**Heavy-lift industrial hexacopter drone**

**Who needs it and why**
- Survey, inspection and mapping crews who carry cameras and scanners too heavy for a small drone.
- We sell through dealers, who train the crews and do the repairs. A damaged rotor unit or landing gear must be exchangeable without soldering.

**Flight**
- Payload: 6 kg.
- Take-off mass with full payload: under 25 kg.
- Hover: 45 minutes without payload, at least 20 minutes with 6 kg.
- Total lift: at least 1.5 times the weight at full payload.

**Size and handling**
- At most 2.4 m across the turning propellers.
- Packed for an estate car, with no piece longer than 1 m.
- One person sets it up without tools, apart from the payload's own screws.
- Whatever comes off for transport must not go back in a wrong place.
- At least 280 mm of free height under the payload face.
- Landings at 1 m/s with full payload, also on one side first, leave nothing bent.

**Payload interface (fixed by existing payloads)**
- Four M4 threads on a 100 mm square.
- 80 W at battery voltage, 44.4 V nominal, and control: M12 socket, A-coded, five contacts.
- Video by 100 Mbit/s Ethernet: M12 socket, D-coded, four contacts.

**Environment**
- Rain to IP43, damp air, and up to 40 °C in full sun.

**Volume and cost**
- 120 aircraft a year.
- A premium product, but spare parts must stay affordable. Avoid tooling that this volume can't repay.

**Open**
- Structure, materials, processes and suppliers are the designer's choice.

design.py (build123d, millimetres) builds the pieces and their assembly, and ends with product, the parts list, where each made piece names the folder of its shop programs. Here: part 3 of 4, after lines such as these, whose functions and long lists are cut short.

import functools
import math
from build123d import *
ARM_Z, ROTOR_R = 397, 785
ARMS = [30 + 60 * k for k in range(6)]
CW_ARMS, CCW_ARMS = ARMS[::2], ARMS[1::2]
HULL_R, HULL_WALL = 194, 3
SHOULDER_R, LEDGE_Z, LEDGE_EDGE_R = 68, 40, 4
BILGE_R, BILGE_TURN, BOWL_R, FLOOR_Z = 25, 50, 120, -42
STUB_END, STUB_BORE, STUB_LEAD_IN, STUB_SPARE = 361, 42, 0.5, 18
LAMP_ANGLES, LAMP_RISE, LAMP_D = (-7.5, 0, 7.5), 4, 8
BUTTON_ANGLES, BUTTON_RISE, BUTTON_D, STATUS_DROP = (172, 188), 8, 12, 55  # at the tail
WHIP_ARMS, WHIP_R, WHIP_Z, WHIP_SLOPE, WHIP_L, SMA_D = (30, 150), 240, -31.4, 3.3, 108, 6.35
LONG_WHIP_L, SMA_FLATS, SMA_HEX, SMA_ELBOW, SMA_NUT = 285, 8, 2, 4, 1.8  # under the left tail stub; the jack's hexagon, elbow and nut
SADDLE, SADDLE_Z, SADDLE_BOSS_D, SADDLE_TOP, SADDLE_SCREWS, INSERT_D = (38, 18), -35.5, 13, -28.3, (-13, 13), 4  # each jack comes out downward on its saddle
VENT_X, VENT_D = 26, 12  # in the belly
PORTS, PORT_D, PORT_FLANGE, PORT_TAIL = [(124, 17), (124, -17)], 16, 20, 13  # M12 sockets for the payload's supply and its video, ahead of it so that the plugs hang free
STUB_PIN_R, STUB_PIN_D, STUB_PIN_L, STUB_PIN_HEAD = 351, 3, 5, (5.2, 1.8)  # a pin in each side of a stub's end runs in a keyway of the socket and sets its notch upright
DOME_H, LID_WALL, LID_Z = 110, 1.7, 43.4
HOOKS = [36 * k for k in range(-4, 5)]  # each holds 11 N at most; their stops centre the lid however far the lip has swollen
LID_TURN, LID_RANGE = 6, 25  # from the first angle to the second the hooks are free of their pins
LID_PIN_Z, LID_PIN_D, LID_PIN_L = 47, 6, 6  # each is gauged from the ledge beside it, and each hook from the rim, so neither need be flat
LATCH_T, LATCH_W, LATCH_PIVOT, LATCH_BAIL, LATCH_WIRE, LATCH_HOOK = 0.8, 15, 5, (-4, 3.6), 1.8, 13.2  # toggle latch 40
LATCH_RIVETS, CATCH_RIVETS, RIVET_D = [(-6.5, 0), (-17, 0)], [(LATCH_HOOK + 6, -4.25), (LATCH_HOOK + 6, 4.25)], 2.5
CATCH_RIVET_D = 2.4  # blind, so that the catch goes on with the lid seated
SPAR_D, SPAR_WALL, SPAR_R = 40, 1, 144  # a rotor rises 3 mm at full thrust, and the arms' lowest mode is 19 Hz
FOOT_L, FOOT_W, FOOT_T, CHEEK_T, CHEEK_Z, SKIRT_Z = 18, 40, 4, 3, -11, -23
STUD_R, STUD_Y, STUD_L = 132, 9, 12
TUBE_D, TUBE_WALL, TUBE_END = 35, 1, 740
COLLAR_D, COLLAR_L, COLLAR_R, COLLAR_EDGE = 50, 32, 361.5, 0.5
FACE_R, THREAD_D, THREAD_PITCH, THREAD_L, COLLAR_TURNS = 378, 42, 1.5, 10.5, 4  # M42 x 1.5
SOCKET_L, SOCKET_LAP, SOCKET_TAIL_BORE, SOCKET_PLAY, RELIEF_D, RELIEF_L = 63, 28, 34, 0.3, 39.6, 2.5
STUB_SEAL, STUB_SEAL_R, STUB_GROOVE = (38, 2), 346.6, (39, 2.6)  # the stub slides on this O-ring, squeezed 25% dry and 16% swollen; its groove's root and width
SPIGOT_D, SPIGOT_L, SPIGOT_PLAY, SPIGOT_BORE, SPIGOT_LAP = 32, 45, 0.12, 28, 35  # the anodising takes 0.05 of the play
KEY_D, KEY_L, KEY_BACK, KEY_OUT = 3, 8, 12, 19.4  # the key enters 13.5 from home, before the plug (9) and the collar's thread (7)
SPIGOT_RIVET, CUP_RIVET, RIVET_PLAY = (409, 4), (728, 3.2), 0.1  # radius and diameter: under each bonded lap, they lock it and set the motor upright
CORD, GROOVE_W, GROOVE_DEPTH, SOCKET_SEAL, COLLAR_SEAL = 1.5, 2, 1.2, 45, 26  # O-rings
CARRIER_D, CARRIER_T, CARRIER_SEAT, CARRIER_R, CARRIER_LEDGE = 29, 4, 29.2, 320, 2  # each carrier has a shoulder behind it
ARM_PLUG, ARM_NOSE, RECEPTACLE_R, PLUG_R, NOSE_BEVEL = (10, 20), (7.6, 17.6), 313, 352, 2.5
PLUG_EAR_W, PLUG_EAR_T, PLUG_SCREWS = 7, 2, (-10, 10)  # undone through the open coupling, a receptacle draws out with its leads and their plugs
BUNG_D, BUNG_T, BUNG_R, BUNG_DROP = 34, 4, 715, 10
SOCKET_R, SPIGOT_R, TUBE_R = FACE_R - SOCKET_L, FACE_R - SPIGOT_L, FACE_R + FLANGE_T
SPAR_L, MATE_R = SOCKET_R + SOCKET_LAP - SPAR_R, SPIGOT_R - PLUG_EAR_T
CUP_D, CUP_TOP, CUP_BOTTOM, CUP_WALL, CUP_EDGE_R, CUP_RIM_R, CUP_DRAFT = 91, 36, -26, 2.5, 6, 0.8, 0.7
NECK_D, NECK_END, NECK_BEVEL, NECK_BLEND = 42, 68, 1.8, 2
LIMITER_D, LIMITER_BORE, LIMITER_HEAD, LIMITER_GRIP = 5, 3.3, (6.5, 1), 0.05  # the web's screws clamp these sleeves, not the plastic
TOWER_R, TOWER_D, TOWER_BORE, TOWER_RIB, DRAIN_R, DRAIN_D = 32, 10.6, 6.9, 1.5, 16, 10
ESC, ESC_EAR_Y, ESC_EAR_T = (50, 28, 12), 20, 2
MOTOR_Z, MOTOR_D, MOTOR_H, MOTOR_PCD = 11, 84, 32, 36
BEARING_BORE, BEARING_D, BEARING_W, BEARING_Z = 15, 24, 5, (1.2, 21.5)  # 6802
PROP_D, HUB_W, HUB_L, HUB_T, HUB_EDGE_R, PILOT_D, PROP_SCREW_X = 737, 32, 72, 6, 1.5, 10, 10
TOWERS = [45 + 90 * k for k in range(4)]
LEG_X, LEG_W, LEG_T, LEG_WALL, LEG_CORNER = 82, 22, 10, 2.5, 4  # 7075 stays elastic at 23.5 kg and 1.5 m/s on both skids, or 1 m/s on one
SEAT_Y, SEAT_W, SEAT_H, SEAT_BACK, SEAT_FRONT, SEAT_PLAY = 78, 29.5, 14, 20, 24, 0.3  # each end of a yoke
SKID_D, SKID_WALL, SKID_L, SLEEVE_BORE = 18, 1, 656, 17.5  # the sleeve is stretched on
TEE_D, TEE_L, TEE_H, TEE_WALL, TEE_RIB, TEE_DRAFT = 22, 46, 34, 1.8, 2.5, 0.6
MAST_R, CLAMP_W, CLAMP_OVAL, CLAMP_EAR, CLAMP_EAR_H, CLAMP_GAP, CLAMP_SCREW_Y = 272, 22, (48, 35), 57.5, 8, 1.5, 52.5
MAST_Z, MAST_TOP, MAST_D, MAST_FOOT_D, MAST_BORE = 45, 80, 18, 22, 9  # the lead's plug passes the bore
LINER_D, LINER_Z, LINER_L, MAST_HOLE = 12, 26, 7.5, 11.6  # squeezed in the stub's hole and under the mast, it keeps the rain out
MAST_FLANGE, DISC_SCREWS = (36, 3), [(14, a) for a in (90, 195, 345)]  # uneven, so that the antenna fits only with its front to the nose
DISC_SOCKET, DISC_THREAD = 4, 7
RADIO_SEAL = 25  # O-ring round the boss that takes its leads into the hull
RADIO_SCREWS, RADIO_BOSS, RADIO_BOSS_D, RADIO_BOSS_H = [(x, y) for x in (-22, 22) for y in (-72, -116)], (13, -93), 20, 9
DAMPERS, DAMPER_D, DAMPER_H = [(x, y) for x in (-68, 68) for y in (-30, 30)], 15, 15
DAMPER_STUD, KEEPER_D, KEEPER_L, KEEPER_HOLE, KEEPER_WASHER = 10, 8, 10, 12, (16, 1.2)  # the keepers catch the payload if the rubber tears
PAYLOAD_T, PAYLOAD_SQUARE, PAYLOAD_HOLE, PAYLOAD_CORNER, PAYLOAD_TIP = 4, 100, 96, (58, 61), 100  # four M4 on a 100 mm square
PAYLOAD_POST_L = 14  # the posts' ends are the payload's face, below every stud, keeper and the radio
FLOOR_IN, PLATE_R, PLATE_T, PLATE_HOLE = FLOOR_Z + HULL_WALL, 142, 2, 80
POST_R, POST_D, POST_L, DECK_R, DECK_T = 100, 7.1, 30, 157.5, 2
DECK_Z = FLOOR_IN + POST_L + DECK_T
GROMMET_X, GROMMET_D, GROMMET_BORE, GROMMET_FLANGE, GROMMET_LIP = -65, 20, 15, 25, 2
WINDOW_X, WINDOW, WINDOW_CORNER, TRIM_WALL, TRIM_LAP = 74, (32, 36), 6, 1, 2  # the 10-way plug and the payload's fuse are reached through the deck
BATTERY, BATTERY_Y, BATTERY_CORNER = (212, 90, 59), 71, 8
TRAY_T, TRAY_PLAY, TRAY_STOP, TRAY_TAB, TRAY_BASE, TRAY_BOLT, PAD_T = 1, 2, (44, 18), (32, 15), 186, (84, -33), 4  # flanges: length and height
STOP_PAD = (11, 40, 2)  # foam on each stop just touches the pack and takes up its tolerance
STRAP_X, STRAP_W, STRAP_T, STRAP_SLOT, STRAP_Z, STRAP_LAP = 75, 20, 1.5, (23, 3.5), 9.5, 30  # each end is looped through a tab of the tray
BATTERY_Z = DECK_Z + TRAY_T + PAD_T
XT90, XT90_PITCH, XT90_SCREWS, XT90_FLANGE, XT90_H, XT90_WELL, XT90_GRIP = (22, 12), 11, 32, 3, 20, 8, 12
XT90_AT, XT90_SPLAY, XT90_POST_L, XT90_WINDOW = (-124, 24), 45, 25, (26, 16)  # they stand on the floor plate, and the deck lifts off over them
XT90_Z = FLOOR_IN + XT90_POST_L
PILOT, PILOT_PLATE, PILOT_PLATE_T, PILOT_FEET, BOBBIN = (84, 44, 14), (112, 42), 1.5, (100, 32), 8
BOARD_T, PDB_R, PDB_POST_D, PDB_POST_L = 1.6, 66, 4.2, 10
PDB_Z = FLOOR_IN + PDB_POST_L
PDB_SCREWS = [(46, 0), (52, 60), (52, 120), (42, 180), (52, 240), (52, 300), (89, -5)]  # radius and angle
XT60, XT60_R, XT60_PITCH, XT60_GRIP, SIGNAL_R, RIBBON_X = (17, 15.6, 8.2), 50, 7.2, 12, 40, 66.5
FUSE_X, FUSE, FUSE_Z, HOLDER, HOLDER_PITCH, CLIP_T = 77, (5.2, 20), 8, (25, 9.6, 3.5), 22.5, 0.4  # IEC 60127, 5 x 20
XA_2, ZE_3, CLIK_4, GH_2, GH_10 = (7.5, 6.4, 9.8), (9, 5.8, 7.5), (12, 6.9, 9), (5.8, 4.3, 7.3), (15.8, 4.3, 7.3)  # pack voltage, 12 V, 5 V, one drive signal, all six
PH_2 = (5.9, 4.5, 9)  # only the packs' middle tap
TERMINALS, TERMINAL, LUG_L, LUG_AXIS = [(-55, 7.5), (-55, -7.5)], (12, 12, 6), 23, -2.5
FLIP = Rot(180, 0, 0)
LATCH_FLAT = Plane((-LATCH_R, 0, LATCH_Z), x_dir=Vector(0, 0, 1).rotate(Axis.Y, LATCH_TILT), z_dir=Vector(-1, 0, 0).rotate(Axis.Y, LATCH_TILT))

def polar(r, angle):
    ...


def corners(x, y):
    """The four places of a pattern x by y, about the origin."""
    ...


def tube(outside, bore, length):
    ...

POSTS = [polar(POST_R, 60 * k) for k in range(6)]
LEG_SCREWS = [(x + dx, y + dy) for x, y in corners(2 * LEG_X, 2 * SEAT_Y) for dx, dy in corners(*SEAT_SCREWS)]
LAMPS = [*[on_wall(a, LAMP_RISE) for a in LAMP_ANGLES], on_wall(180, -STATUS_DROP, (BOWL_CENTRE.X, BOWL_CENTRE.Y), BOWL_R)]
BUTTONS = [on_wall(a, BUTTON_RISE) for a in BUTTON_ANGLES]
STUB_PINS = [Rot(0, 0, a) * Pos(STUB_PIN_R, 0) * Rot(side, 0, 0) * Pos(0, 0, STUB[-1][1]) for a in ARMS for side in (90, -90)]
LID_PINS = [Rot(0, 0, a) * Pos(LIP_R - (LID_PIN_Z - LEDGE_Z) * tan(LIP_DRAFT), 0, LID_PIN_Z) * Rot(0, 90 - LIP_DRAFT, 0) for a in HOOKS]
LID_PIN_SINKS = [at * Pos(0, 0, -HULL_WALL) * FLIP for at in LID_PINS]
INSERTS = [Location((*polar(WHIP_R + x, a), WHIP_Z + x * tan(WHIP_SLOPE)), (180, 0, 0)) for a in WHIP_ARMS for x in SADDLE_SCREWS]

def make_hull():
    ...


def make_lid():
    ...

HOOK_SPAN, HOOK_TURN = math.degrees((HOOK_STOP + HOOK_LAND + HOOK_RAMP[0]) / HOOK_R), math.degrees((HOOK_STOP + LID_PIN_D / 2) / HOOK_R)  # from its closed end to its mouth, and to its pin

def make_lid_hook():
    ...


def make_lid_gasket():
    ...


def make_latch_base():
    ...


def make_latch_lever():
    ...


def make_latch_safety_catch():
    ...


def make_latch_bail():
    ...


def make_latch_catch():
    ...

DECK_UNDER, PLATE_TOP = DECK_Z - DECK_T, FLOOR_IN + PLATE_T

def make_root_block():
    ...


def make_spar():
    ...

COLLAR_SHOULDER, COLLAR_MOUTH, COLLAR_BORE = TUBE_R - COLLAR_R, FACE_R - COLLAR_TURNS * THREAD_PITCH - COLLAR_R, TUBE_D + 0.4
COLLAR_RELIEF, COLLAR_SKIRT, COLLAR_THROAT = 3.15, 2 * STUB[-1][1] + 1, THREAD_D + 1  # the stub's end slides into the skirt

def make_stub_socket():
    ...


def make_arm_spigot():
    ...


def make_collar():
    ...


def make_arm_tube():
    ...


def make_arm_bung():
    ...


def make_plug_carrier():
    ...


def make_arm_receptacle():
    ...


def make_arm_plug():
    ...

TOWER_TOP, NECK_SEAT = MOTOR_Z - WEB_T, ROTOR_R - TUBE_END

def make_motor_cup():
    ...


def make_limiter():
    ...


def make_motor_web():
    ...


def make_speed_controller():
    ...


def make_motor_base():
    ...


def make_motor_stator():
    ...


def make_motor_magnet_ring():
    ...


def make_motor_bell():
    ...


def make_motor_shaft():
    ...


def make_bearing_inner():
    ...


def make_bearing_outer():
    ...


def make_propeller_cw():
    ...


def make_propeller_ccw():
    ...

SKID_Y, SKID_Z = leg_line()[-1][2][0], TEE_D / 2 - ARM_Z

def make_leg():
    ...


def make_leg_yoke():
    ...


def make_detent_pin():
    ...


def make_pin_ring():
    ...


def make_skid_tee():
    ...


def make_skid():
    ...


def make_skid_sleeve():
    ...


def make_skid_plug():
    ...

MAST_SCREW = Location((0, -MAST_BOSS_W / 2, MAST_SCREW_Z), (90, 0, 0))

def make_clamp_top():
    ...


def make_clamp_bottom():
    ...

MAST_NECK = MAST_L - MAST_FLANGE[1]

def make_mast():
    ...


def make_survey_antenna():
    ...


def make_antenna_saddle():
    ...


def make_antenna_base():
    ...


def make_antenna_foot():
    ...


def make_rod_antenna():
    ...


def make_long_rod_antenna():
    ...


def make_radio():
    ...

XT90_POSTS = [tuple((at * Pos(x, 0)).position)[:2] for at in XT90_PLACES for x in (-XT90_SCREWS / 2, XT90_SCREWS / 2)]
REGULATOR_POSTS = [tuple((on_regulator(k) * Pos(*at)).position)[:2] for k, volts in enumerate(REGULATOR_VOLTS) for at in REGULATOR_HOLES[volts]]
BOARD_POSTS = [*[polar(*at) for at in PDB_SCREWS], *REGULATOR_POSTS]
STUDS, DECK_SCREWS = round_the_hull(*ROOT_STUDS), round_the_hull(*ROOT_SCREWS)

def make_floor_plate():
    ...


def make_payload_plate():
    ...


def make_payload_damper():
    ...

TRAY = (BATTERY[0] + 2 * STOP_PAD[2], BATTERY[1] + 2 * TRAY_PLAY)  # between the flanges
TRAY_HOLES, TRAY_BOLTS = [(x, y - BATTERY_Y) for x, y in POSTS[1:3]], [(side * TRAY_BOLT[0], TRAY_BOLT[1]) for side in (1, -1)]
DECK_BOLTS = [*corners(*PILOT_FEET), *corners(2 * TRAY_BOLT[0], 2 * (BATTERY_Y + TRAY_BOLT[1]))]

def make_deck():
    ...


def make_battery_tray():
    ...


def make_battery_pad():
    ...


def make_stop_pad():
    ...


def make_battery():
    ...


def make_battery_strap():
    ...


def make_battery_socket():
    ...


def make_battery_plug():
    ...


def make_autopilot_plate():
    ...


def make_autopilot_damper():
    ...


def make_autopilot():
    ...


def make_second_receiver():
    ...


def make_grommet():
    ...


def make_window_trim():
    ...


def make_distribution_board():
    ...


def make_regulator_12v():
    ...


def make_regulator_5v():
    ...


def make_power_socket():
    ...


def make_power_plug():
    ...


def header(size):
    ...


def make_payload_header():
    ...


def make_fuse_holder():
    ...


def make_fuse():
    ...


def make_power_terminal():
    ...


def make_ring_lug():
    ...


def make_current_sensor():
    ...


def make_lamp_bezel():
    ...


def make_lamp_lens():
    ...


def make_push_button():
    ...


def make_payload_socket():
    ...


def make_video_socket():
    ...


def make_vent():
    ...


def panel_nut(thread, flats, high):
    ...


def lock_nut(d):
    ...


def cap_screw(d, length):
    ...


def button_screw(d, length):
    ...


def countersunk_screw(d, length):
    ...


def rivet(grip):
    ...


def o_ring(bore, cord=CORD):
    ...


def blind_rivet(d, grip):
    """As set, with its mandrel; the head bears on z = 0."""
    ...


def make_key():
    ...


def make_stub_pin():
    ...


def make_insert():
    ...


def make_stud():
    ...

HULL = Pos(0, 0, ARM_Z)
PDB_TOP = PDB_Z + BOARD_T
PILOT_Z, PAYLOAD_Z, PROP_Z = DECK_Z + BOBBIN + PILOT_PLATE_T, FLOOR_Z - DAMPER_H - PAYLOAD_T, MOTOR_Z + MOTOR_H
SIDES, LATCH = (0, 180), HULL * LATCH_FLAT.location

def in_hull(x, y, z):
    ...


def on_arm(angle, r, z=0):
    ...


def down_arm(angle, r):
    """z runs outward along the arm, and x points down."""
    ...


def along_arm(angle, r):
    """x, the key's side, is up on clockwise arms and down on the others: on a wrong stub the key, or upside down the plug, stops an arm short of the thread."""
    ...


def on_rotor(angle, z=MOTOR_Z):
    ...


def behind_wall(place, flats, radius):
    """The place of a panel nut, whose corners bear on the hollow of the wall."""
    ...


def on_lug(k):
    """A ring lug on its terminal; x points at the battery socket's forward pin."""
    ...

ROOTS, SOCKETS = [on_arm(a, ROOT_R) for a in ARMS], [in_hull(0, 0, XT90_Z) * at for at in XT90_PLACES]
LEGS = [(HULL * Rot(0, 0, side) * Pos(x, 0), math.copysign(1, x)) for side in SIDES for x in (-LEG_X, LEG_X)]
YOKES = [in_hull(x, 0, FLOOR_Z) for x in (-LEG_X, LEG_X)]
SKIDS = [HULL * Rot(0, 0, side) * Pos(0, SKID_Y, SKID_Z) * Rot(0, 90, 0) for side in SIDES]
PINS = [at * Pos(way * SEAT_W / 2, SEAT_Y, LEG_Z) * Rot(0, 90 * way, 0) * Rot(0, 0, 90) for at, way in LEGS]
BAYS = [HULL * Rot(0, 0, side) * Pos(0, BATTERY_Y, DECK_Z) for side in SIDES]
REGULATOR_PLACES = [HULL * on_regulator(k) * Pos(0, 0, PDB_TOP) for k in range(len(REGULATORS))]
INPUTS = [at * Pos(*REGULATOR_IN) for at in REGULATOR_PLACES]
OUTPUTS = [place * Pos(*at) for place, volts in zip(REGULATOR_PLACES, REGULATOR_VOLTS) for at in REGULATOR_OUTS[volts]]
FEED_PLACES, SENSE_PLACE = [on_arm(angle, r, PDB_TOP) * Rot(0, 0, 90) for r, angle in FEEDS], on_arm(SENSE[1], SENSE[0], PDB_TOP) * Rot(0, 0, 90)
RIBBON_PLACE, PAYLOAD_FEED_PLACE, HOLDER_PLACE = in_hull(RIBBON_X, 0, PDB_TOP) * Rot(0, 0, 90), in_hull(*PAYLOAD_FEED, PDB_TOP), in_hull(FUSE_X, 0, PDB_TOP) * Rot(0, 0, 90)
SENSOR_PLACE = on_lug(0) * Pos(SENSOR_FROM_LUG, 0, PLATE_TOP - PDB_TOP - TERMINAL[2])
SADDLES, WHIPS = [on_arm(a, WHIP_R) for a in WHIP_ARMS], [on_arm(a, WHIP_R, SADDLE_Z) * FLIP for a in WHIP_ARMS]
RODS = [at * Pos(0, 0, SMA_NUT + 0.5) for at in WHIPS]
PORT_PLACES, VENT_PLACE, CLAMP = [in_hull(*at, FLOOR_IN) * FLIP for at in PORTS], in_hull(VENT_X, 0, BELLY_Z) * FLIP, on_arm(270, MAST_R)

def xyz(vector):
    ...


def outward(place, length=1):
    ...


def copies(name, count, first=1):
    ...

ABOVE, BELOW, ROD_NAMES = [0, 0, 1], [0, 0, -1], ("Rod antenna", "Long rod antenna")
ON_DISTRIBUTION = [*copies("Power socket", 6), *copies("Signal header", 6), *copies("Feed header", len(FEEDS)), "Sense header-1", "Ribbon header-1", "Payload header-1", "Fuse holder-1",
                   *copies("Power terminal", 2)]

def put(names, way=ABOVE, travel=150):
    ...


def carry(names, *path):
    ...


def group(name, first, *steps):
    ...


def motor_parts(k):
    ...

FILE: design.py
def hull_steps():
    up = (0, 0, 130)
    steps = [
        {"put": ["Hull-1"]}, put(copies("Saddle insert", len(INSERTS)), BELOW, 20),
        group("floor", "Floor plate-1", put([*copies("Deck post", 6), *copies("Board post", len(BOARD_POSTS)), *copies("Socket post", 4), *copies("Root stud", 12)], BELOW, 40)), put("@floor"),
        put(copies("Leg yoke", 2), BELOW, 30), put(copies("Yoke screw", 16)),
        group("radio", "Radio-1", put("Radio seal-1", ABOVE, 20)), put("@radio", BELOW, 30), put(copies("Radio screw", 4)),
        put(["Payload socket-1", "Video socket-1"]), put(copies("Payload socket nut", 2), BELOW, 30), put("Vent-1", BELOW, 30), put("Vent nut-1"),
        put(copies("Payload damper", 4), BELOW, 30), put(copies("Damper nut", 4)),
        group("payload plate", "Payload plate-1", put(copies("Payload post", 4), ABOVE, 20)), put("@payload plate", BELOW, 30), put(copies("Payload plate nut", 4), BELOW, 30),
        *[put(copies(f"Keeper {part}", 2), BELOW, 30) for part in ("spacer", "washer", "screw")]]
    for k, at in enumerate(LAMPS, 1):
        steps += [put([f"Lamp bezel-{k}", f"Nose lens-{k}"] if k < 4 else ["Status lamp bezel-1", "Status lens-1"], outward(at), 30), carry(f"Lamp nut-{k}", outward(at, -50), up)]
    for k, at in enumerate(BUTTONS, 1):
        steps += [put(f"Push button-{k}", outward(at), 30), carry(f"Button nut-{k}", outward(at, -50), up)]
    for k, at in enumerate(LID_PINS, 1):
        steps += [put(f"Lid pin-{k}", outward(at), 30), carry(f"Lid pin screw-{k}", outward(at, -30), up)]
    return [*steps, put([f"Latch {part}-1" for part in ("base", "lever", "bail", "safety catch")], outward(LATCH), 30), carry(copies("Latch rivet", 2), outward(LATCH, -55), up),
            put("Mast liner-1", ABOVE, 30)]


def frame_steps(k, angle):
    """The leads of mast and rod antennas lie in their stubs before the spars go in; a receptacle's leads are threaded in ahead of it."""
    out, inward, pair = polar(1, angle), polar(-1, angle), (2 * k - 1, 2 * k)
    return [
        carry(f"Root block-{k}", (0, 0, STUD_L - 1.5), polar(-16, angle), (0, 0, 130)),
        group(f"spar {k}", f"Stub socket-{k}", put(f"Plug carrier-{k}", out, 70), put(f"Spigot seal-{k}", out, 40), put(f"Stub seal-{k}", inward, 40), put(f"Spar-{k}", inward, 40)),
        put(f"@spar {k}", out, STUB_END - SPAR_R + 10), *[put(f"Stub pin-{n}", outward(STUB_PINS[n - 1]), 15) for n in pair], put([f"Root nut-{n}" for n in pair]),
        put(f"Arm receptacle-{k}", out, 80), put([f"Receptacle screw-{n}" for n in pair], out, 80)]

def electrics_steps():
    return [
        group("distribution", "Distribution board-1", put(ON_DISTRIBUTION, ABOVE, 20)), put("@distribution"), put(copies("Board screw", len(PDB_SCREWS))),
        group("12 V", "Regulator 12 V-1", put(["Input header-1", *copies("Output header 12 V", 2)], ABOVE, 20)),
        *[group(f"5 V {k}", f"Regulator 5 V-{k}", put([f"Input header-{k + 1}", f"Output header 5 V-{k}"], ABOVE, 20)) for k in (1, 2)],
        *[put(name) for name in ("@12 V", "@5 V 1", "@5 V 2")], put(copies("Regulator screw", 6)),
        # The battery harness is soldered on the bench, and is screwed down in the open hull
        put(copies("Battery socket", 2)), put(copies("Battery socket screw", 4)), put("Current sensor-1"), put(copies("Ring lug", 2)), put(copies("Terminal screw", 2)),
        *[carry(f"Power plug-{k}", polar(10, angle), (0, 0, 130)) for k, angle in enumerate(ARMS, 1)],
        *[group(f"tray {k}", f"Battery tray-{k}", put(f"Battery pad-{k}", ABOVE, 30), put(copies("Stop pad", 2, 2 * k - 1), ABOVE, 30)) for k in (1, 2)],
        group("deck", "Deck-1", put("Grommet-1", ABOVE, 20), put("Window trim-1", ABOVE, 20), *[put(f"@tray {k}", ABOVE, 30) for k in (1, 2)], put(copies("Tray bolt", 4), ABOVE, 30),
              put(copies("Autopilot damper", 4), ABOVE, 30), put(copies("Deck nut", len(DECK_BOLTS)), BELOW, 20),
              put("Autopilot plate-1", ABOVE, 30), put(copies("Autopilot screw", 4), ABOVE, 30), put("Autopilot-1", ABOVE, 30)),
        put("@deck"), put(copies("Root screw", 12)), put("Deck screw-1"), put(copies("Tray screw", 4)), put("Second receiver-1"), put("Payload fuse-1"),
        {"put": copies("Battery strap", 4), "in_place": "threaded"}]


def landing_steps(k):
    ends = [(2 * k - 1 + i, outward(SKIDS[k - 1], way)) for i, way in enumerate((-1, 1))]
    return [
        group(f"landing frame {k}", f"Skid-{k}", put(f"Skid sleeve-{k}", ends[0][1], SKID_L), *[put(f"Skid tee-{n}", way, SKID_L / 2) for n, way in ends],
              *[put(f"Skid plug-{n}", way, 20) for n, way in ends], put(copies("Leg", 2, 2 * k - 1), ABOVE, 40)),
        put(f"@landing frame {k}", polar(1, SIDES[k - 1] + 90), 60),
        *[carry([f"Detent pin-{n}", f"Pin ring-{n}"], outward(PINS[n - 1], 37), (0, 0, -60)) for n, _ in ends]]


def arm_steps(k, angle):
    out, inward = polar(1, angle), polar(-1, angle)
    return [
        group(f"drive {k}", motor_parts(k), put(f"Motor web-{k}", BELOW, 20), put(copies("Motor screw", 4, 4 * k - 3), BELOW, 20), put(f"Speed controller-{k}", BELOW, 20),
              put(copies("Controller screw", 2, 2 * k - 1), BELOW, 30)),
        group(f"spigot {k}", f"Arm spigot-{k}", put(f"Key-{k}", ABOVE if angle in CW_ARMS else BELOW, 15), put(f"Plug carrier-{k + 6}", inward, 20), put(f"Arm plug-{k}", inward, 40),
              put(copies("Plug screw", 2, 2 * k - 1), inward, 20)),
        group(f"collar {k}", f"Collar-{k}", put(f"Collar seal-{k}", inward, 40)),
        group(f"cup {k}", f"Motor cup-{k}", put(copies("Limiter", 4, 4 * k - 3), BELOW, 50)),
        group(f"arm {k}", f"Arm tube-{k}", put(f"@collar {k}", inward, 40), put(f"@spigot {k}", inward, 70), put(f"Arm bung-{k}", out, 40), put(f"@cup {k}", out, 40),
              put([f"Spigot rivet-{k}", f"Cup rivet-{k}"], BELOW, 20), put(f"@drive {k}", ABOVE, 60), put(copies("Web screw", 4, 4 * k - 3), BELOW, 50)),
        put(f"@arm {k}", out, 60)]


def last_steps():
    return [
        group("mast", "Mast-1", put("Survey antenna-1", ABOVE, 30), put(copies("Antenna screw", 3), BELOW, 60), put("Clamp top-1", BELOW, 30), put("Mast screw-1", outward(CLAMP * MAST_SCREW), 20)),
        put("@mast", ABOVE, 110),
        put("Clamp bottom-1", BELOW, 60), put(copies("Clamp screw", 2), ABOVE, 30),
        *[step for k, rod in enumerate(ROD_NAMES, 1) for step in (
            group(f"saddle {k}", f"Antenna saddle-{k}", put(f"Antenna base-{k}", ABOVE, 20), put(f"Antenna nut-{k}", BELOW, 20)), put(f"@saddle {k}", BELOW, 30),
            put(copies("Saddle screw", 2, 2 * k - 1), BELOW, 20), put([f"{rod} foot-1", f"{rod}-1"], BELOW, 20))],
        put([*copies("Propeller CW", 3), *copies("Propeller CCW", 3)], ABOVE, 20), put(copies("Propeller screw", 12), ABOVE, 20),
        {**put(copies("Battery", 2)), "aside": {strap: [0, 0, 300] for strap in copies("Battery strap", 4)}}, put(copies("Battery plug", 2)), put("Lid gasket-1"),  # the straps lie open
        group("lid", "Lid-1", put(copies("Lid hook", len(HOOKS)), BELOW, 30)),
        {**put("@lid", ABOVE, 100), "turn": {"at": xyz(HULL.position), "axis": ABOVE, "angle": LID_TURN}, "aside": {"Latch bail-1": outward(LATCH, 12)}},
        {**put("Latch catch-1", LATCH_FLAT.x_dir, 100), "aside": {"Latch bail-1": outward(LATCH, 12)}}, put(copies("Catch rivet", 2), outward(LATCH), 20)]


if __name__ == "__main__":
    socket, spigot, collar, arm_tube, carrier = make_stub_socket(), make_arm_spigot(), make_collar(), make_arm_tube(), make_plug_carrier()
    receptacle, arm_plug, key, spigot_seal, collar_seal = make_arm_receptacle(), make_arm_plug(), make_key(), o_ring(SPIGOT_D), o_ring(TUBE_D)
    cup, web, controller, propeller_cw, propeller_ccw = make_motor_cup(), make_motor_web(), make_speed_controller(), make_propeller_cw(), make_propeller_ccw()
    motor_base, stator, magnet_ring, bell, shaft = make_motor_base(), make_motor_stator(), make_motor_magnet_ring(), make_motor_bell(), make_motor_shaft()
    inner_ring, outer_ring, leg, yoke, detent_pin = make_bearing_inner(), make_bearing_outer(), make_leg(), make_leg_yoke(), make_detent_pin()
    tee, skid, sleeve, skid_plug, damper, hook = make_skid_tee(), make_skid(), make_skid_sleeve(), make_skid_plug(), make_payload_damper(), make_lid_hook()
    tray, pad, battery, strap, battery_socket, battery_plug = make_battery_tray(), make_battery_pad(), make_battery(), make_battery_strap(), make_battery_socket(), make_battery_plug()
    bobbin, regulator_5v, pack_header, signal_header, header_12v, header_5v = make_autopilot_damper(), make_regulator_5v(), header(XA_2), header(GH_2), header(ZE_3), header(CLIK_4)
    lid_pin, lid_pin_screw, stub_seal, port_nut = tube(LID_PIN_D, 3, LID_PIN_L), countersunk_screw(3, 8), o_ring(*STUB_SEAL), panel_nut(PORT_D, 19, 3)
    saddle, insert, antenna_foot = make_antenna_saddle(), make_insert(), make_antenna_foot()
    power_socket, power_plug, terminal, lug = make_power_socket(), make_power_plug(), make_power_terminal(), make_ring_lug()
    deck_post, board_post, bezel, lens, button = tube(POST_D, 4, POST_L), tube(PDB_POST_D, 3, PDB_POST_L), make_lamp_bezel(), make_lamp_lens(), make_push_button()
    lamp_nut, button_nut, antenna_nut, antenna_base = panel_nut(LAMP_D, 10, 2), panel_nut(BUTTON_D, 14, 2), panel_nut(SMA_D, 7.9, SMA_NUT), make_antenna_base()
    m3x5, m3x6, m3x8, m3x10, m4x10, m4x12, m4x20 = (button_screw(*size) for size in ((3, 5), (3, 6), (3, 8), (3, 10), (4, 10), (4, 12), (4, 20)))
    m5x6, m5x12, root_block, spar, stud, stub_pin, limiter = button_screw(5, 6), button_screw(5, 12), make_root_block(), make_spar(), make_stud(), make_stub_pin(), make_limiter()
    socket_post, payload_post = tube(PDB_POST_D, 3, XT90_POST_L), tube(POST_D, 4, PAYLOAD_POST_L)
    spigot_rivet, cup_rivet = (blind_rivet(d, (outside - bore) / 2 + 0.1) for (_, d), outside, bore in ((SPIGOT_RIVET, TUBE_D, SPIGOT_BORE), (CUP_RIVET, NECK_D, TUBE_D - 2 * TUBE_WALL)))
    m3_nut, m4_nut, pin_ring, bung, stop_pad = lock_nut(3), lock_nut(4), make_pin_ring(), make_arm_bung(), make_stop_pad()
    keeper, keeper_washer = tube(KEEPER_D, 4.3, KEEPER_L), tube(KEEPER_WASHER[0], 4.3, KEEPER_WASHER[1])
    web_screw, clamp_screw, motor_screw = cap_screw(3, 8), cap_screw(4, 16), countersunk_screw(4, 8)
    latch_rivet, catch_rivet = rivet(LATCH_T + HULL_WALL), blind_rivet(CATCH_RIVET_D, LATCH_T + LID_WALL)

    assembly = Compound(children=[
        HULL * make_hull(),  # Hull-1
        HULL * make_lid(),  # Lid-1
        *[HULL * Rot(0, 0, a + HOOK_TURN) * hook for a in HOOKS],  # Lid hook
        *[HULL * at * lid_pin for at in LID_PINS],  # Lid pin
        *[HULL * at * lid_pin_screw for at in LID_PIN_SINKS],  # Lid pin screw
        in_hull(0, 0, LEDGE_Z) * make_lid_gasket(),  # Lid gasket-1
        LATCH * make_latch_base(),  # Latch base-1
        LATCH * make_latch_lever(),  # Latch lever-1
        LATCH * make_latch_bail(),  # Latch bail-1
        LATCH * make_latch_safety_catch(),  # Latch safety catch-1
        LATCH * Pos(LATCH_HOOK, 0) * make_latch_catch(),  # Latch catch-1
        *[LATCH * Pos(*at, LATCH_T) * latch_rivet for at in LATCH_RIVETS],  # Latch rivet
        *[LATCH * Pos(*at, LATCH_T) * catch_rivet for at in CATCH_RIVETS],  # Catch rivet
        *[at * root_block for at in ROOTS],  # Root block
        *[in_hull(*at, FLOOR_IN) * stud for at in STUDS],  # Root stud
        *[in_hull(*at, PLATE_TOP + FOOT_T) * m4_nut for at in STUDS],  # Root nut
        *[in_hull(*at, DECK_Z) * m5x12 for at in DECK_SCREWS],  # Root screw
        *[down_arm(a, SPAR_R) * spar for a in ARMS],  # Spar
        *[along_arm(a, SOCKET_R) * socket for a in ARMS],  # Stub socket
        *[HULL * at * stub_pin for at in STUB_PINS],  # Stub pin
        *[along_arm(a, STUB_SEAL_R) * stub_seal for a in ARMS],  # Stub seal
        *[along_arm(a, SOCKET_R + SOCKET_SEAL) * spigot_seal for a in ARMS],  # Spigot seal
        *[along_arm(a, r) * carrier for r in (CARRIER_R, SPIGOT_R) for a in ARMS],  # Plug carrier
        *[down_arm(a, RECEPTACLE_R) * receptacle for a in ARMS],  # Arm receptacle
        *[down_arm(a, MATE_R) * arm_plug for a in ARMS],  # Arm plug
        *[down_arm(a, CARRIER_R + CARRIER_T + PLUG_EAR_T) * Pos(x, 0) * m3x6 for a in ARMS for x in PLUG_SCREWS],  # Receptacle screw
        *[down_arm(a, MATE_R) * Pos(x, 0) * FLIP * m3x6 for a in ARMS for x in PLUG_SCREWS],  # Plug screw
        *[along_arm(a, SPIGOT_R) * spigot for a in ARMS],  # Arm spigot
        *[along_arm(a, FACE_R - KEY_BACK) * Rot(0, 90, 0) * Pos(0, 0, KEY_OUT - KEY_L) * key for a in ARMS],  # Key
        *[along_arm(a, COLLAR_R) * collar for a in ARMS],  # Collar
        *[along_arm(a, COLLAR_R + COLLAR_SEAL) * collar_seal for a in ARMS],  # Collar seal
        *[down_arm(a, TUBE_R) * arm_tube for a in ARMS],  # Arm tube
        *[on_arm(a, SPIGOT_RIVET[0], -TUBE_D / 2) * FLIP * spigot_rivet for a in ARMS],  # Spigot rivet
        *[on_arm(a, CUP_RIVET[0], -NECK_D / 2) * FLIP * cup_rivet for a in ARMS],  # Cup rivet
        *[down_arm(a, BUNG_R) * bung for a in ARMS],  # Arm bung
        *[on_arm(a, ROTOR_R) * cup for a in ARMS],  # Motor cup
        *[on_arm(a, ROTOR_R, TOWER_TOP) * web for a in ARMS],  # Motor web
        *[on_arm(a, ROTOR_R, TOWER_TOP - CUP_WALL) * Pos(*polar(TOWER_R, t)) * limiter for a in ARMS for t in TOWERS],  # Limiter
        *[on_arm(a, ROTOR_R, TOWER_TOP - CUP_WALL - LIMITER_HEAD[1]) * Pos(*polar(TOWER_R, t)) * FLIP * web_screw for a in ARMS for t in TOWERS],  # Web screw
        *[on_arm(a, ROTOR_R, TOWER_TOP) * Pos(*polar(MOTOR_PCD / 2, t)) * FLIP * motor_screw for a in ARMS for t in TOWERS],  # Motor screw
        *[on_arm(a, ROTOR_R, TOWER_TOP) * controller for a in ARMS],  # Speed controller
        *[on_arm(a, ROTOR_R, TOWER_TOP - ESC_EAR_T) * Pos(0, y) * FLIP * m3x5 for a in ARMS for y in (-ESC_EAR_Y, ESC_EAR_Y)],  # Controller screw
        *[on_arm(a, ROTOR_R, MOTOR_Z) * motor_base for a in ARMS],  # Motor base
        *[on_arm(a, ROTOR_R, MOTOR_Z) * stator for a in ARMS],  # Motor stator
        *[on_arm(a, ROTOR_R, MOTOR_Z + z) * outer_ring for a in ARMS for z in BEARING_Z],  # Bearing outer ring
        *[on_rotor(a, MOTOR_Z + z) * inner_ring for a in ARMS for z in BEARING_Z],  # Bearing inner ring
        *[on_rotor(a) * shaft for a in ARMS],  # Motor shaft
        *[on_rotor(a) * magnet_ring for a in ARMS],  # Motor magnet ring
        *[on_rotor(a) * bell for a in ARMS],  # Motor bell
        *[on_rotor(a, PROP_Z) * propeller_cw for a in CW_ARMS],  # Propeller CW
        *[on_rotor(a, PROP_Z) * propeller_ccw for a in CCW_ARMS],  # Propeller CCW
        *[on_rotor(a, PROP_Z + HUB_T) * Pos(x, 0) * m3x10 for a in ARMS for x in (-PROP_SCREW_X, PROP_SCREW_X)],  # Propeller screw
        *[at * yoke for at in YOKES],  # Leg yoke
        *[in_hull(*at, PLATE_TOP) * m4x12 for at in LEG_SCREWS],  # Yoke screw
        *[at * leg for at, _ in LEGS],  # Leg
        *[at * detent_pin for at in PINS],  # Detent pin
        *[at * pin_ring for at in PINS],  # Pin ring
        *[at * Pos(0, SKID_Y, SKID_Z) * tee for at, _ in LEGS],  # Skid tee
        *[at * Pos(0, 0, -SKID_L / 2) * skid for at in SKIDS],  # Skid
        *[at * Pos(0, 0, TEE_L / 2 - LEG_X) * sleeve for at in SKIDS],  # Skid sleeve
        *[at * Rot(end, 0, 0) * Pos(0, 0, SKID_L / 2) * skid_plug for at in SKIDS for end in (180, 0)],  # Skid plug
        CLAMP * make_clamp_top(),  # Clamp top-1
        CLAMP * make_clamp_bottom(),  # Clamp bottom-1
        *[CLAMP * Pos(0, y, CLAMP_EAR_H) * clamp_screw for y in (-CLAMP_SCREW_Y, CLAMP_SCREW_Y)],  # Clamp screw
        CLAMP * Pos(0, 0, MAST_Z) * make_mast(),  # Mast-1
        CLAMP * MAST_SCREW * countersunk_screw(3, 8),  # Mast screw-1
        CLAMP * Pos(0, 0, LINER_Z) * tube(LINER_D, MAST_BORE, LINER_L),  # Mast liner-1
        *[CLAMP * Pos(*polar(*at), MAST_Z + MAST_NECK) * FLIP * m3x8 for at in DISC_SCREWS],  # Antenna screw
        CLAMP * Pos(0, 0, MAST_TOP) * make_survey_antenna(),  # Survey antenna-1
        *[at * saddle for at in SADDLES],  # Antenna saddle
        *[HULL * at * insert for at in INSERTS],  # Saddle insert
        *[at * Pos(x, 0) * m3x8 for at in WHIPS for x in SADDLE_SCREWS],  # Saddle screw
        *[at * Pos(0, 0, SADDLE_TOP) * FLIP * antenna_base for at in SADDLES],  # Antenna base
        *[at * antenna_nut for at in WHIPS],  # Antenna nut
        RODS[0] * antenna_foot,  # Rod antenna foot-1
        RODS[0] * make_rod_antenna(),  # Rod antenna-1
        RODS[1] * antenna_foot,  # Long rod antenna foot-1
        RODS[1] * make_long_rod_antenna(),  # Long rod antenna-1
        in_hull(0, 0, FLOOR_Z) * make_radio(),  # Radio-1
        in_hull(*RADIO_BOSS, FLOOR_Z - GROOVE_DEPTH / 2) * o_ring(RADIO_SEAL),  # Radio seal-1
        *[in_hull(*at, PLATE_TOP) * m4x10 for at in RADIO_SCREWS],  # Radio screw
        in_hull(0, 0, FLOOR_IN) * make_floor_plate(),  # Floor plate-1
        *[in_hull(*at, FLOOR_IN) * deck_post for at in POSTS],  # Deck post
        *[in_hull(*at, FLOOR_IN) * board_post for at in BOARD_POSTS],  # Board post
        *[in_hull(*at, FLOOR_IN) * socket_post for at in XT90_POSTS],  # Socket post
        *[in_hull(*at, FLOOR_Z - DAMPER_H) * damper for at in DAMPERS],  # Payload damper
        *[in_hull(*at, PLATE_TOP) * m4_nut for at in DAMPERS],  # Damper nut
        in_hull(0, 0, PAYLOAD_Z) * make_payload_plate(),  # Payload plate-1
        *[in_hull(*at, PAYLOAD_Z + PAYLOAD_T) * FLIP * payload_post for at in corners(PAYLOAD_SQUARE, PAYLOAD_SQUARE)],  # Payload post
        *[in_hull(*at, PAYLOAD_Z) * FLIP * m4_nut for at in DAMPERS],  # Payload plate nut
        *[at * FLIP * Pos(0, 0, SEAT_H) * keeper for at in YOKES],  # Keeper spacer
        *[at * FLIP * Pos(0, 0, SEAT_H + KEEPER_L) * keeper_washer for at in YOKES],  # Keeper washer
        *[at * FLIP * Pos(0, 0, SEAT_H + KEEPER_L + KEEPER_WASHER[1]) * m4x20 for at in YOKES],  # Keeper screw
        PORT_PLACES[0] * make_payload_socket(),  # Payload socket-1
        PORT_PLACES[1] * make_video_socket(),  # Video socket-1
        *[at * Pos(0, 0, HULL_WALL) * port_nut for at in PORT_PLACES],  # Payload socket nut
        VENT_PLACE * make_vent(),  # Vent-1
        VENT_PLACE * Pos(0, 0, -HULL_WALL) * FLIP * panel_nut(VENT_D, 15, 2.8),  # Vent nut-1
        *[HULL * at * bezel for at in LAMPS[:3]],  # Lamp bezel
        *[HULL * at * lens for at in LAMPS[:3]],  # Nose lens
        HULL * LAMPS[3] * bezel,  # Status lamp bezel-1
        HULL * LAMPS[3] * lens,  # Status lens-1
        *[behind_wall(at, 10, r) * lamp_nut for at, r in zip(LAMPS, (*[SHOULDER_R] * 3, BOWL_R))],  # Lamp nut
        *[HULL * at * button for at in BUTTONS],  # Push button
        *[behind_wall(at, 14, SHOULDER_R) * button_nut for at in BUTTONS],  # Button nut
        in_hull(0, 0, PDB_Z) * make_distribution_board(),  # Distribution board-1
        *[on_arm(a, r, PDB_TOP) * m3x6 for r, a in PDB_SCREWS],  # Board screw
        *[on_arm(a, XT60_R, PDB_TOP) * power_socket for a in ARMS],  # Power socket
        *[on_arm(a, XT60_R + XT60[0] - 2, PDB_TOP + XT60[2] / 2) * power_plug for a in ARMS],  # Power plug
        *[on_arm(a, SIGNAL_R, PDB_TOP) * Rot(0, 0, 90) * signal_header for a in ARMS],  # Signal header
        *[at * pack_header for at in FEED_PLACES],  # Feed header
        SENSE_PLACE * header(PH_2),  # Sense header-1
        RIBBON_PLACE * header(GH_10),  # Ribbon header-1
        PAYLOAD_FEED_PLACE * make_payload_header(),  # Payload header-1
        HOLDER_PLACE * make_fuse_holder(),  # Fuse holder-1
        HOLDER_PLACE * Pos(0, 0, FUSE_Z) * Rot(0, 90, 0) * make_fuse(),  # Payload fuse-1
        *[in_hull(*at, PDB_TOP) * terminal for at in TERMINALS],  # Power terminal
        *[on_lug(k) * lug for k in range(2)],  # Ring lug
        *[on_lug(k) * Pos(0, 0, 1) * m5x6 for k in range(2)],  # Terminal screw
        SENSOR_PLACE * make_current_sensor(),  # Current sensor-1
        in_hull(0, 0, DECK_UNDER) * make_deck(),  # Deck-1
        in_hull(*POSTS[3], DECK_Z) * m4x10,  # Deck screw-1
        in_hull(GROMMET_X, 0, DECK_Z) * make_grommet(),  # Grommet-1
        in_hull(WINDOW_X, 0, DECK_Z) * make_window_trim(),  # Window trim-1
        REGULATOR_PLACES[0] * Pos(0, 0, -BOARD_T) * make_regulator_12v(),  # Regulator 12 V-1
        *[at * Pos(0, 0, -BOARD_T) * regulator_5v for at in REGULATOR_PLACES[1:]],  # Regulator 5 V
        *[in_hull(*at, PDB_TOP) * m3x6 for at in REGULATOR_POSTS],  # Regulator screw
        *[in_hull(*at, DECK_UNDER) * FLIP * m3_nut for at in DECK_BOLTS],  # Deck nut
        *[at * pack_header for at in INPUTS],  # Input header
        *[at * header_12v for at in OUTPUTS[:2]],  # Output header 12 V
        *[at * header_5v for at in OUTPUTS[2:]],  # Output header 5 V
        *[in_hull(*at, DECK_Z) * bobbin for at in corners(*PILOT_FEET)],  # Autopilot damper
        in_hull(0, 0, DECK_Z + BOBBIN) * make_autopilot_plate(),  # Autopilot plate-1
        *[in_hull(*at, PILOT_Z) * m3x5 for at in corners(*PILOT_FEET)],  # Autopilot screw
        in_hull(0, 0, PILOT_Z) * make_autopilot(),  # Autopilot-1
        in_hull(*POSTS[0], DECK_Z) * make_second_receiver(),  # Second receiver-1
        *[at * tray for at in BAYS],  # Battery tray
        *[at * Pos(*hole, TRAY_T) * m4x10 for at in BAYS for hole in TRAY_HOLES],  # Tray screw
        *[at * Pos(*hole, TRAY_T) * m3x8 for at in BAYS for hole in TRAY_BOLTS],  # Tray bolt
        *[at * Pos(0, 0, TRAY_T) * pad for at in BAYS],  # Battery pad
        *[at * Rot(0, 0, end) * Pos(TRAY[0] / 2, 0, TRAY_STOP[1] - STOP_PAD[0] / 2) * Rot(0, -90, 0) * stop_pad for at in BAYS for end in SIDES],  # Stop pad
        *[in_hull(0, y, BATTERY_Z) * battery for y in (BATTERY_Y, -BATTERY_Y)],  # Battery
        *[at * Pos(x, 0) * strap for at in BAYS for x in (-STRAP_X, STRAP_X)],  # Battery strap
        *[at * battery_socket for at in SOCKETS],  # Battery socket
        *[in_hull(*at, XT90_Z + XT90_FLANGE) * m3x8 for at in XT90_POSTS],  # Battery socket screw
        *[at * Pos(0, 0, XT90_H) * battery_plug for at in SOCKETS],  # Battery plug
    ])

    def made(folder, material, finish, **more):
        return {"folder": folder, "material": material, "finish": finish, **more}

    def bought(name, material, finish, grams, *threads, **more):
        return {"bought": name, "material": material, "finish": finish, "grams": grams, **({"threads": list(threads)} if threads else {}), **more}

    def fastener(name):
        return {"bought": name, "finish": "stainless steel"}

    def thread(male, d, pitch, start, end, x=0, y=0):
        return {"male": male, "d": d, "pitch": pitch, "from": xyz((x, y, start)), "to": xyz((x, y, end))}

    def nut(size, d, pitch, flats, high, grams):
        return bought(f"thin panel nut {size}, hexagon {flats}, {high} thick, brass", "brass", "nickel", grams, thread(False, d, pitch, 0, high))

    def joined(how, first, second, pairs):
        return [[f"{first}-{a}", f"{second}-{b}", how] for a, b in pairs]

    def shared(count, each):
        """Pairs in which each of the second pieces takes so many of the first."""
        return [(k + 1, k // each + 1) for k in range(count)]

    PAINT, DARK, ANODISED, BLACK_PLASTIC, ALUMINIUM = "#c00404 paint", "#1e1e1e paint", "black anodised", "#1e1e1e plastic", "aluminium 6061-T6"
    MOTOR = "brushless outrunner motor 7615, 100 rpm/V, 44.4 V, 26 A rated 17 A, 36 slots, 42 poles, with two 6802-2RS bearings"
    TOGGLE = "toggle latch 40 x 15, wire bail, with sprung safety catch, zinc steel, 200 N"
    ROD, LONG_ROD = (f"rod antenna {band}, SMA, with swivel and 90 degree friction knuckle" for band in ("2.4 GHz", "868 MHz"))
    LAMP, STATUS = "panel indicator lamp 8 mm, white LED, 12 V DC 0.25 W, IP67", "panel indicator lamp 8 mm, orange LED, 5 V DC 0.1 W, IP67"
    DETENT = "detent pin 5 x 30 with ring, stainless, 12 kN double shear"
    SIX = [(k, k) for k in range(1, 7)]
    PROPELLERS = [f"Propeller {'CW' if a in CW_ARMS else 'CCW'}-{k // 2 + 1}" for k, a in enumerate(ARMS)]
    SPIN = {f"rotor {k}": -1 if a in CW_ARMS else 1 for k, a in enumerate(ARMS, 1)}

    product = {
        "name": "Heavy-lift industrial hexacopter",
        "yearly": 120,
        "pieces": {
            "Hull": made("hull", "PA6", PAINT),
            "Lid": made("lid", "PC", PAINT),
            "Lid hook": made("lid_hook", "ASA", BLACK_PLASTIC),
            "Lid gasket": made("lid_gasket", "foam", "#141414 plastic"),
            "Root block": made("root_block", ALUMINIUM, "aluminium"),
            "Spar": made("spar", ALUMINIUM, "aluminium"),
            "Stub socket": made("stub_socket", "aluminium 7075-T6", "aluminium", threads=[thread(True, THREAD_D, THREAD_PITCH, SOCKET_L, SOCKET_L - THREAD_L)]),
            "Arm spigot": made("arm_spigot", "aluminium 7075-T6", "aluminium"),
            "Collar": made("collar", ALUMINIUM, ANODISED, threads=[thread(False, THREAD_D, THREAD_PITCH, COLLAR_MOUTH - 1, COLLAR_SHOULDER - COLLAR_RELIEF)]),
            "Plug carrier": made("plug_carrier", ALUMINIUM, "aluminium", threads=[thread(False, 3, 0.5, 0, CARRIER_T, x) for x in PLUG_SCREWS]),
            "Arm tube": made("arm_tube", ALUMINIUM, PAINT),
            "Arm bung": made("arm_bung", "rubber EPDM", "black rubber"),
            "Motor cup": made("motor_cup", "PA6-GF30", PAINT),
            "Motor web": made("motor_web", ALUMINIUM, "aluminium"),
            "Leg yoke": made("leg_yoke", "aluminium 7075-T6", ANODISED),
            "Leg": made("leg", "aluminium 7075-T6", DARK),
            "Skid tee": made("skid_tee", "PA6-GF30", BLACK_PLASTIC),
            "Skid": made("skid", ALUMINIUM, DARK),
            "Skid sleeve": made("skid_sleeve", "rubber EPDM", "black rubber"),
            "Clamp top": made("clamp_top", ALUMINIUM, "aluminium"),
            "Clamp bottom": made("clamp_bottom", ALUMINIUM, "aluminium"),
            "Mast": made("mast", ALUMINIUM, "aluminium"),
            "Antenna saddle": made("antenna_saddle", "ASA", BLACK_PLASTIC),
            "Floor plate": made("floor_plate", "aluminium 5052-H32", "aluminium"),
            "Payload plate": made("payload_plate", ALUMINIUM, ANODISED),
            "Deck": made("deck", ALUMINIUM, ANODISED),
            "Battery tray": made("battery_tray", "aluminium 5052-H32", "aluminium"),
            "Battery pad": made("battery_pad", "foam", "#303030 plastic"),
            "Stop pad": made("stop_pad", "foam", "#303030 plastic"),
            "Autopilot plate": made("autopilot_plate", "aluminium 5052-H32", "aluminium"),
            "Distribution board": made("distribution_board", "FR4", "green plastic"),
            "Regulator 12 V": made("regulator_12v", "FR4", "green plastic"),
            "Regulator 5 V": made("regulator_5v", "FR4", "green plastic"),
            "Motor base": bought(MOTOR, "aluminium", DARK, 48, *[thread(False, 4, 0.7, 0, 5.5, *polar(MOTOR_PCD / 2, t)) for t in TOWERS]),
            "Motor stator": bought(MOTOR, "electrical steel and copper", "#b9b4d2 paint", 175),
            "Motor magnet ring": bought(MOTOR, "steel and neodymium", "nickel", 85),
            "Motor bell": bought(MOTOR, "aluminium", DARK, 25, *[thread(False, 3, 0.5, MOTOR_H, MOTOR_H - 4.5, x) for x in (-PROP_SCREW_X, PROP_SCREW_X)]),
            "Motor shaft": bought(MOTOR, "stainless steel 420", "stainless steel", 18),
            "Bearing inner ring": bought(MOTOR, "bearing steel 100Cr6", "steel", 2.5),
            "Bearing outer ring": bought(MOTOR, "bearing steel 100Cr6", "steel", 4.5),
            "Speed controller": bought("brushless speed controller 40 A, 12 cells, 52 V, potted to IP67, plug-in leads, PWM input", "aluminium", DARK, 55),
            "Propeller CW": bought("carbon propeller 29 x 9.5, clockwise", "carbon fibre", "#262626 plastic", 95),
            "Propeller CCW": bought("carbon propeller 29 x 9.5, anticlockwise", "carbon fibre", "#262626 plastic", 95),
            "Arm receptacle": bought("keyed blind-mate connector, 2 power contacts 30 A and 2 signal contacts, female, floating screw mount", "nylon", "yellow plastic", 5),
            "Arm plug": bought("keyed blind-mate connector, 2 power contacts 30 A and 2 signal contacts, male, floating screw mount", "nylon", "yellow plastic", 5),
            "Key": fastener(f"ISO2338 {KEY_D}x{KEY_L}"),
            "Stub pin": bought(f"grooved pin {STUB_PIN_D} x {STUB_PIN_L}, round head, steel, ISO 8746", "mild steel", "zinc steel", 0.45),
            "Stub seal": {"bought": f"ORING {STUB_SEAL[0]}x{STUB_SEAL[1]}"},
            "Lid pin": bought("aluminium round spacer M3 x 6, threaded, outside 6", "aluminium", "aluminium", 0.36, thread(False, 3, 0.5, 0, LID_PIN_L)),
            "Spigot rivet": bought("blind rivet 4 x 8, dome, aluminium, grip 3 to 5", "aluminium AlMg3.5", "aluminium", 0.7, set=True),
            "Cup rivet": bought("blind rivet 3.2 x 8, dome, aluminium, grip 3.5 to 5", "aluminium AlMg3.5", "aluminium", 0.41, set=True),
            "Limiter": bought("headed compression limiter for M3, knurled, 5 x 2.5, brass", "brass", "brass", 0.45),
            "Spigot seal": {"bought": f"ORING {SPIGOT_D}x{CORD}"},
            "Collar seal": {"bought": f"ORING {TUBE_D}x{CORD}"},
            "Latch base": bought(TOGGLE, "zinc steel", "zinc steel", 1.8),
            "Latch lever": bought(TOGGLE, "zinc steel", "zinc steel", 2.5),
            "Latch bail": bought(TOGGLE, "zinc steel", "zinc steel", 1.1),
            "Latch safety catch": bought(TOGGLE, "zinc steel", "zinc steel", 0.7),
            "Latch catch": bought("catch plate for toggle latch 40, 15 wide, zinc steel, 250 N", "zinc steel", "zinc steel", 1.1),
            "Latch rivet": {"bought": f"RIVET {RIVET_D}x{LATCH_T + HULL_WALL:.1f}"},
            "Catch rivet": bought("blind rivet 2.4 x 6, dome, aluminium, grip 2 to 4", "aluminium AlMg3.5", "aluminium", 0.18, set=True),
            "Detent pin": bought(DETENT, "stainless steel 304", "stainless steel", 7),
            "Pin ring": bought(DETENT, "stainless steel 304", "stainless steel", 0.9),
            "Skid plug": bought("ribbed plug for round tube 18 x 1", "TPE", BLACK_PLASTIC, 1.2, flexible=True),
            "Survey antenna": bought("multi-band satellite antenna with receiver and compass, 5 V 1 W, three M3 and a socket in its base", "ASA", "#b4aeae plastic", 180,
                                     *[thread(False, 3, 0.5, 0, DISC_THREAD, *polar(*at)) for at in DISC_SCREWS]),
            "Mast liner": bought("silicone tube 12 x 9", "silicone", "white rubber", 0.5),
            "Second receiver": bought("satellite receiver on a stand, 5 V 0.5 W, M4 stud", "ABS", BLACK_PLASTIC, 45, thread(True, 4, 0.7, 0, -10)),
            "Antenna base": bought("SMA bulkhead jack, right angle, 1/4-36", "brass", "brass", 4, thread(True, SMA_D, 0.706, SMA_HEX, 16)),
            "Antenna nut": nut("1/4-36", SMA_D, 0.706, 7.9, SMA_NUT, 0.4),
            "Saddle insert": {"bought": f"INSERT M3x{HULL_WALL}"},
            "Rod antenna foot": bought(ROD, "brass", "nickel", 6, thread(False, SMA_D, 0.706, 0, 7)),
            "Rod antenna": bought(ROD, "TPE", BLACK_PLASTIC, 6),
            "Long rod antenna foot": bought(LONG_ROD, "brass", "nickel", 6, thread(False, SMA_D, 0.706, 0, 7)),
            "Long rod antenna": bought(LONG_ROD, "TPE", BLACK_PLASTIC, 19),
            "Radio seal": {"bought": f"ORING {RADIO_SEAL}x{CORD}"},
            "Radio": bought("data and video radio module with serial and Ethernet ports, 12 V 8 W, IP67", "aluminium", DARK, 130, *[thread(False, 4, 0.7, 0, -8, *at) for at in RADIO_SCREWS]),
            "Autopilot": bought("autopilot module with three inertial units and barometer, two 5 V inputs, 2.5 W", "aluminium", "#50555c paint", 75),
            "Autopilot damper": bought("silicone bobbin mount 8 x 8 M3, stud and tapped hole", "silicone", "#3c78c8 plastic", 1.2, thread(True, 3, 0.5, 0, -BOBBIN), thread(False, 3, 0.5, BOBBIN, BOBBIN - 4.5)),
            "Payload damper": bought("rubber buffer mount 15 x 15 M4, two studs 10 mm", "rubber and steel", "black rubber", 8,
                                     thread(True, 4, 0.7, 0, -DAMPER_STUD), thread(True, 4, 0.7, DAMPER_H, DAMPER_H + DAMPER_STUD)),
            "Keeper spacer": bought("aluminium round spacer M4 x 10, plain, outside 8", "aluminium", "aluminium", 1),
            "Keeper washer": bought("large or penny washer M4, 16 x 1.2, zinc steel", "zinc steel", "zinc steel", 1.8),
            **{name: bought(f"circular connector M12 {coding}, panel, rear mount, {volts} V, 4 A", "brass, nickel plated", "nickel", 20, thread(True, PORT_D, 1.5, 0, 10), thread(False, 12, 1, 1, 10))
               for name, coding, volts in (("Payload socket", "A, 5 pins", 60), ("Video socket", "D, 4 pins", 250))},
            "Payload socket nut": nut("M16x1.5", PORT_D, 1.5, 19, 3, 2.8),
            "Vent": bought("membrane vent plug M12x1.5, IP67", "PA6", BLACK_PLASTIC, 1.5, thread(True, VENT_D, 1.5, 0, -8)),
            "Vent nut": nut("M12x1.5", VENT_D, 1.5, 15, 2.8, 1.9),
            "Lamp bezel": bought(LAMP, "brass", "chrome", 5, thread(True, LAMP_D, 0.75, 0, -17.6)),
            "Nose lens": bought(LAMP, "PC", "white plastic", 0.2),
            "Status lamp bezel": bought(STATUS, "brass", "chrome", 5, thread(True, LAMP_D, 0.75, 0, -17.6)),
            "Status lens": bought(STATUS, "PC", "#ff5a00 plastic", 0.2),
            "Lamp nut": nut("M8x0.75", LAMP_D, 0.75, 10, 2, 0.6),
            "Push button": bought("piezo push button 12 mm, no moving part, 24 V 0.2 A, IP68", "stainless steel 304", "stainless steel", 8, thread(True, BUTTON_D, 0.75, 0, -12)),
            "Button nut": nut("M12x0.75", BUTTON_D, 0.75, 14, 2, 1),
            "Battery": bought("lithium-ion battery pack, 6 cells, 22.2 V 30 Ah, 150 A, with fuse, protection, thermistor and pull loop", "lithium cells", "#2a3f66 plastic", 2600),
            "Battery strap": bought("hook-and-loop strap 20 x 400", "webbing", "black rubber", 8, flexible=True),
            "Battery socket": bought("XT90E panel connector, male, 90 A, 120 A peak", "nylon", "yellow plastic", 9),
            "Battery plug": bought("XT90-S anti-spark plug, female, 90 A, 120 A peak", "nylon", "yellow plastic", 9),
            "Power socket": bought("XT60PW board connector, female, 45 A", "nylon", "yellow plastic", 4),
            "Power plug": bought("XT60 plug, male, 45 A", "nylon", "yellow plastic", 3.5),
            "Power terminal": bought("board power terminal M5, 85 A, 120 A peak", "brass", "tin", 5, thread(False, 5, 0.8, TERMINAL[2], 0)),
            "Ring lug": bought("tube cable lug 10 mm2, M5", "copper", "tin", 3.5),
            "Current sensor": bought("Hall current sensor 150 A, 5 V, through-hole", "PBT", "#2850a0 plastic", 16),
            **{name: bought(f"{series} connector, {ways} ways, header with {plug}, {rating}", "nylon", "white plastic", grams) for name, series, ways, plug, rating, grams in (
                ("Feed header", "JST XA", 2, "latching plug", "3 A 250 V", 0.6), ("Input header", "JST XA", 2, "latching plug", "3 A 250 V", 0.6),
                ("Output header 12 V", "JST ZE", 3, "latching plug", "2 A 100 V", 0.5), ("Output header 5 V", "Molex CLIK-Mate 2.0", 4, "latching plug", "3 A 250 V", 0.9),
                ("Signal header", "JST GH", 2, "latching plug", "1 A 50 V", 0.2), ("Ribbon header", "JST GH", 10, "latching plug", "1 A 50 V", 0.6),
                ("Payload header", "Molex Micro-Fit 3.0", 2, "latching plug", "5 A 250 V", 1.2), ("Sense header", "JST PH", 2, "plug", "2 A 100 V", 0.3))},
            "Fuse holder": bought("open board holder with spring clips for a 5 x 20 fuse, 10 A", "PA66 and tinned bronze", BLACK_PLASTIC, 1.7),
            "Payload fuse": bought("ceramic fuse 5 x 20, time-lag T4A, 300 V DC, melts at 40 A2s", "ceramic", "white plastic", 1.2),
            "Grommet": bought("rubber grommet for a 20 mm hole, 20 x 15, 2 mm panel", "rubber", "black rubber", 2.2, flexible=True),
            "Window trim": bought("rubber edge trim for 2 mm sheet, cut to length", "rubber", "black rubber", 1.3, flexible=True),
            "Deck post": {"bought": f"STANDOFF M4x{POST_L}"},
            "Board post": {"bought": f"STANDOFF M3x{PDB_POST_L}"},
            "Socket post": {"bought": f"STANDOFF M3x{XT90_POST_L}"},
            "Payload post": {"bought": f"STANDOFF M4x{PAYLOAD_POST_L}"},
            "Root stud": {"bought": f"STUD M4x{STUD_L}"},
            "Root nut": fastener("ISO10511 M4"),
            "Deck nut": fastener("ISO10511 M3"),
            "Damper nut": fastener("ISO10511 M4"),
            "Payload plate nut": fastener("ISO10511 M4"),
            "Tray bolt": fastener("ISO7380 M3x8"),
            **{f"{name} screw": fastener(f"{size} with locking patch") for name, size in (
                ("Propeller", "ISO7380 M3x10"), ("Motor", "ISO10642 M4x8"), ("Web", "ISO4762 M3x8"), ("Controller", "ISO7380 M3x5"), ("Clamp", "ISO4762 M4x16"),
                ("Yoke", "ISO7380 M4x12"), ("Keeper", "ISO7380 M4x20"), ("Radio", "ISO7380 M4x10"), ("Deck", "ISO7380 M4x10"), ("Tray", "ISO7380 M4x10"),
                ("Board", "ISO7380 M3x6"), ("Terminal", "ISO7380 M5x6"), ("Autopilot", "ISO7380 M3x5"), ("Regulator", "ISO7380 M3x6"), ("Battery socket", "ISO7380 M3x8"),
                ("Root", "ISO7380 M5x12"), ("Mast", "ISO10642 M3x8"), ("Antenna", "ISO7380 M3x8"), ("Saddle", "ISO7380 M3x8"), ("Lid pin", "ISO10642 M3x8"),
                ("Receptacle", "ISO7380 M3x6"), ("Plug", "ISO7380 M3x6"))},
        },
        "bodies": {
            "frame": ["Hull-1"],
            "lid": ["Lid-1", *copies("Lid hook", len(HOOKS)), "Latch catch-1", *copies("Catch rivet", 2)],
            "latch lever": ["Latch lever-1"],
            "latch bail": ["Latch bail-1"],
            "safety catch": ["Latch safety catch-1"],
            **{f"antenna {k}": [f"{rod}-1"] for k, rod in enumerate(ROD_NAMES, 1)},
            **{f"collar {k}": [f"Collar-{k}", f"Collar seal-{k}"] for k in range(1, 7)},
            **{f"rotor {k}": [f"Motor magnet ring-{k}", f"Motor bell-{k}", f"Motor shaft-{k}", *copies("Bearing inner ring", 2, 2 * k - 1), PROPELLERS[k - 1], *copies("Propeller screw", 2, 2 * k - 1)]
               for k in range(1, 7)},
        },
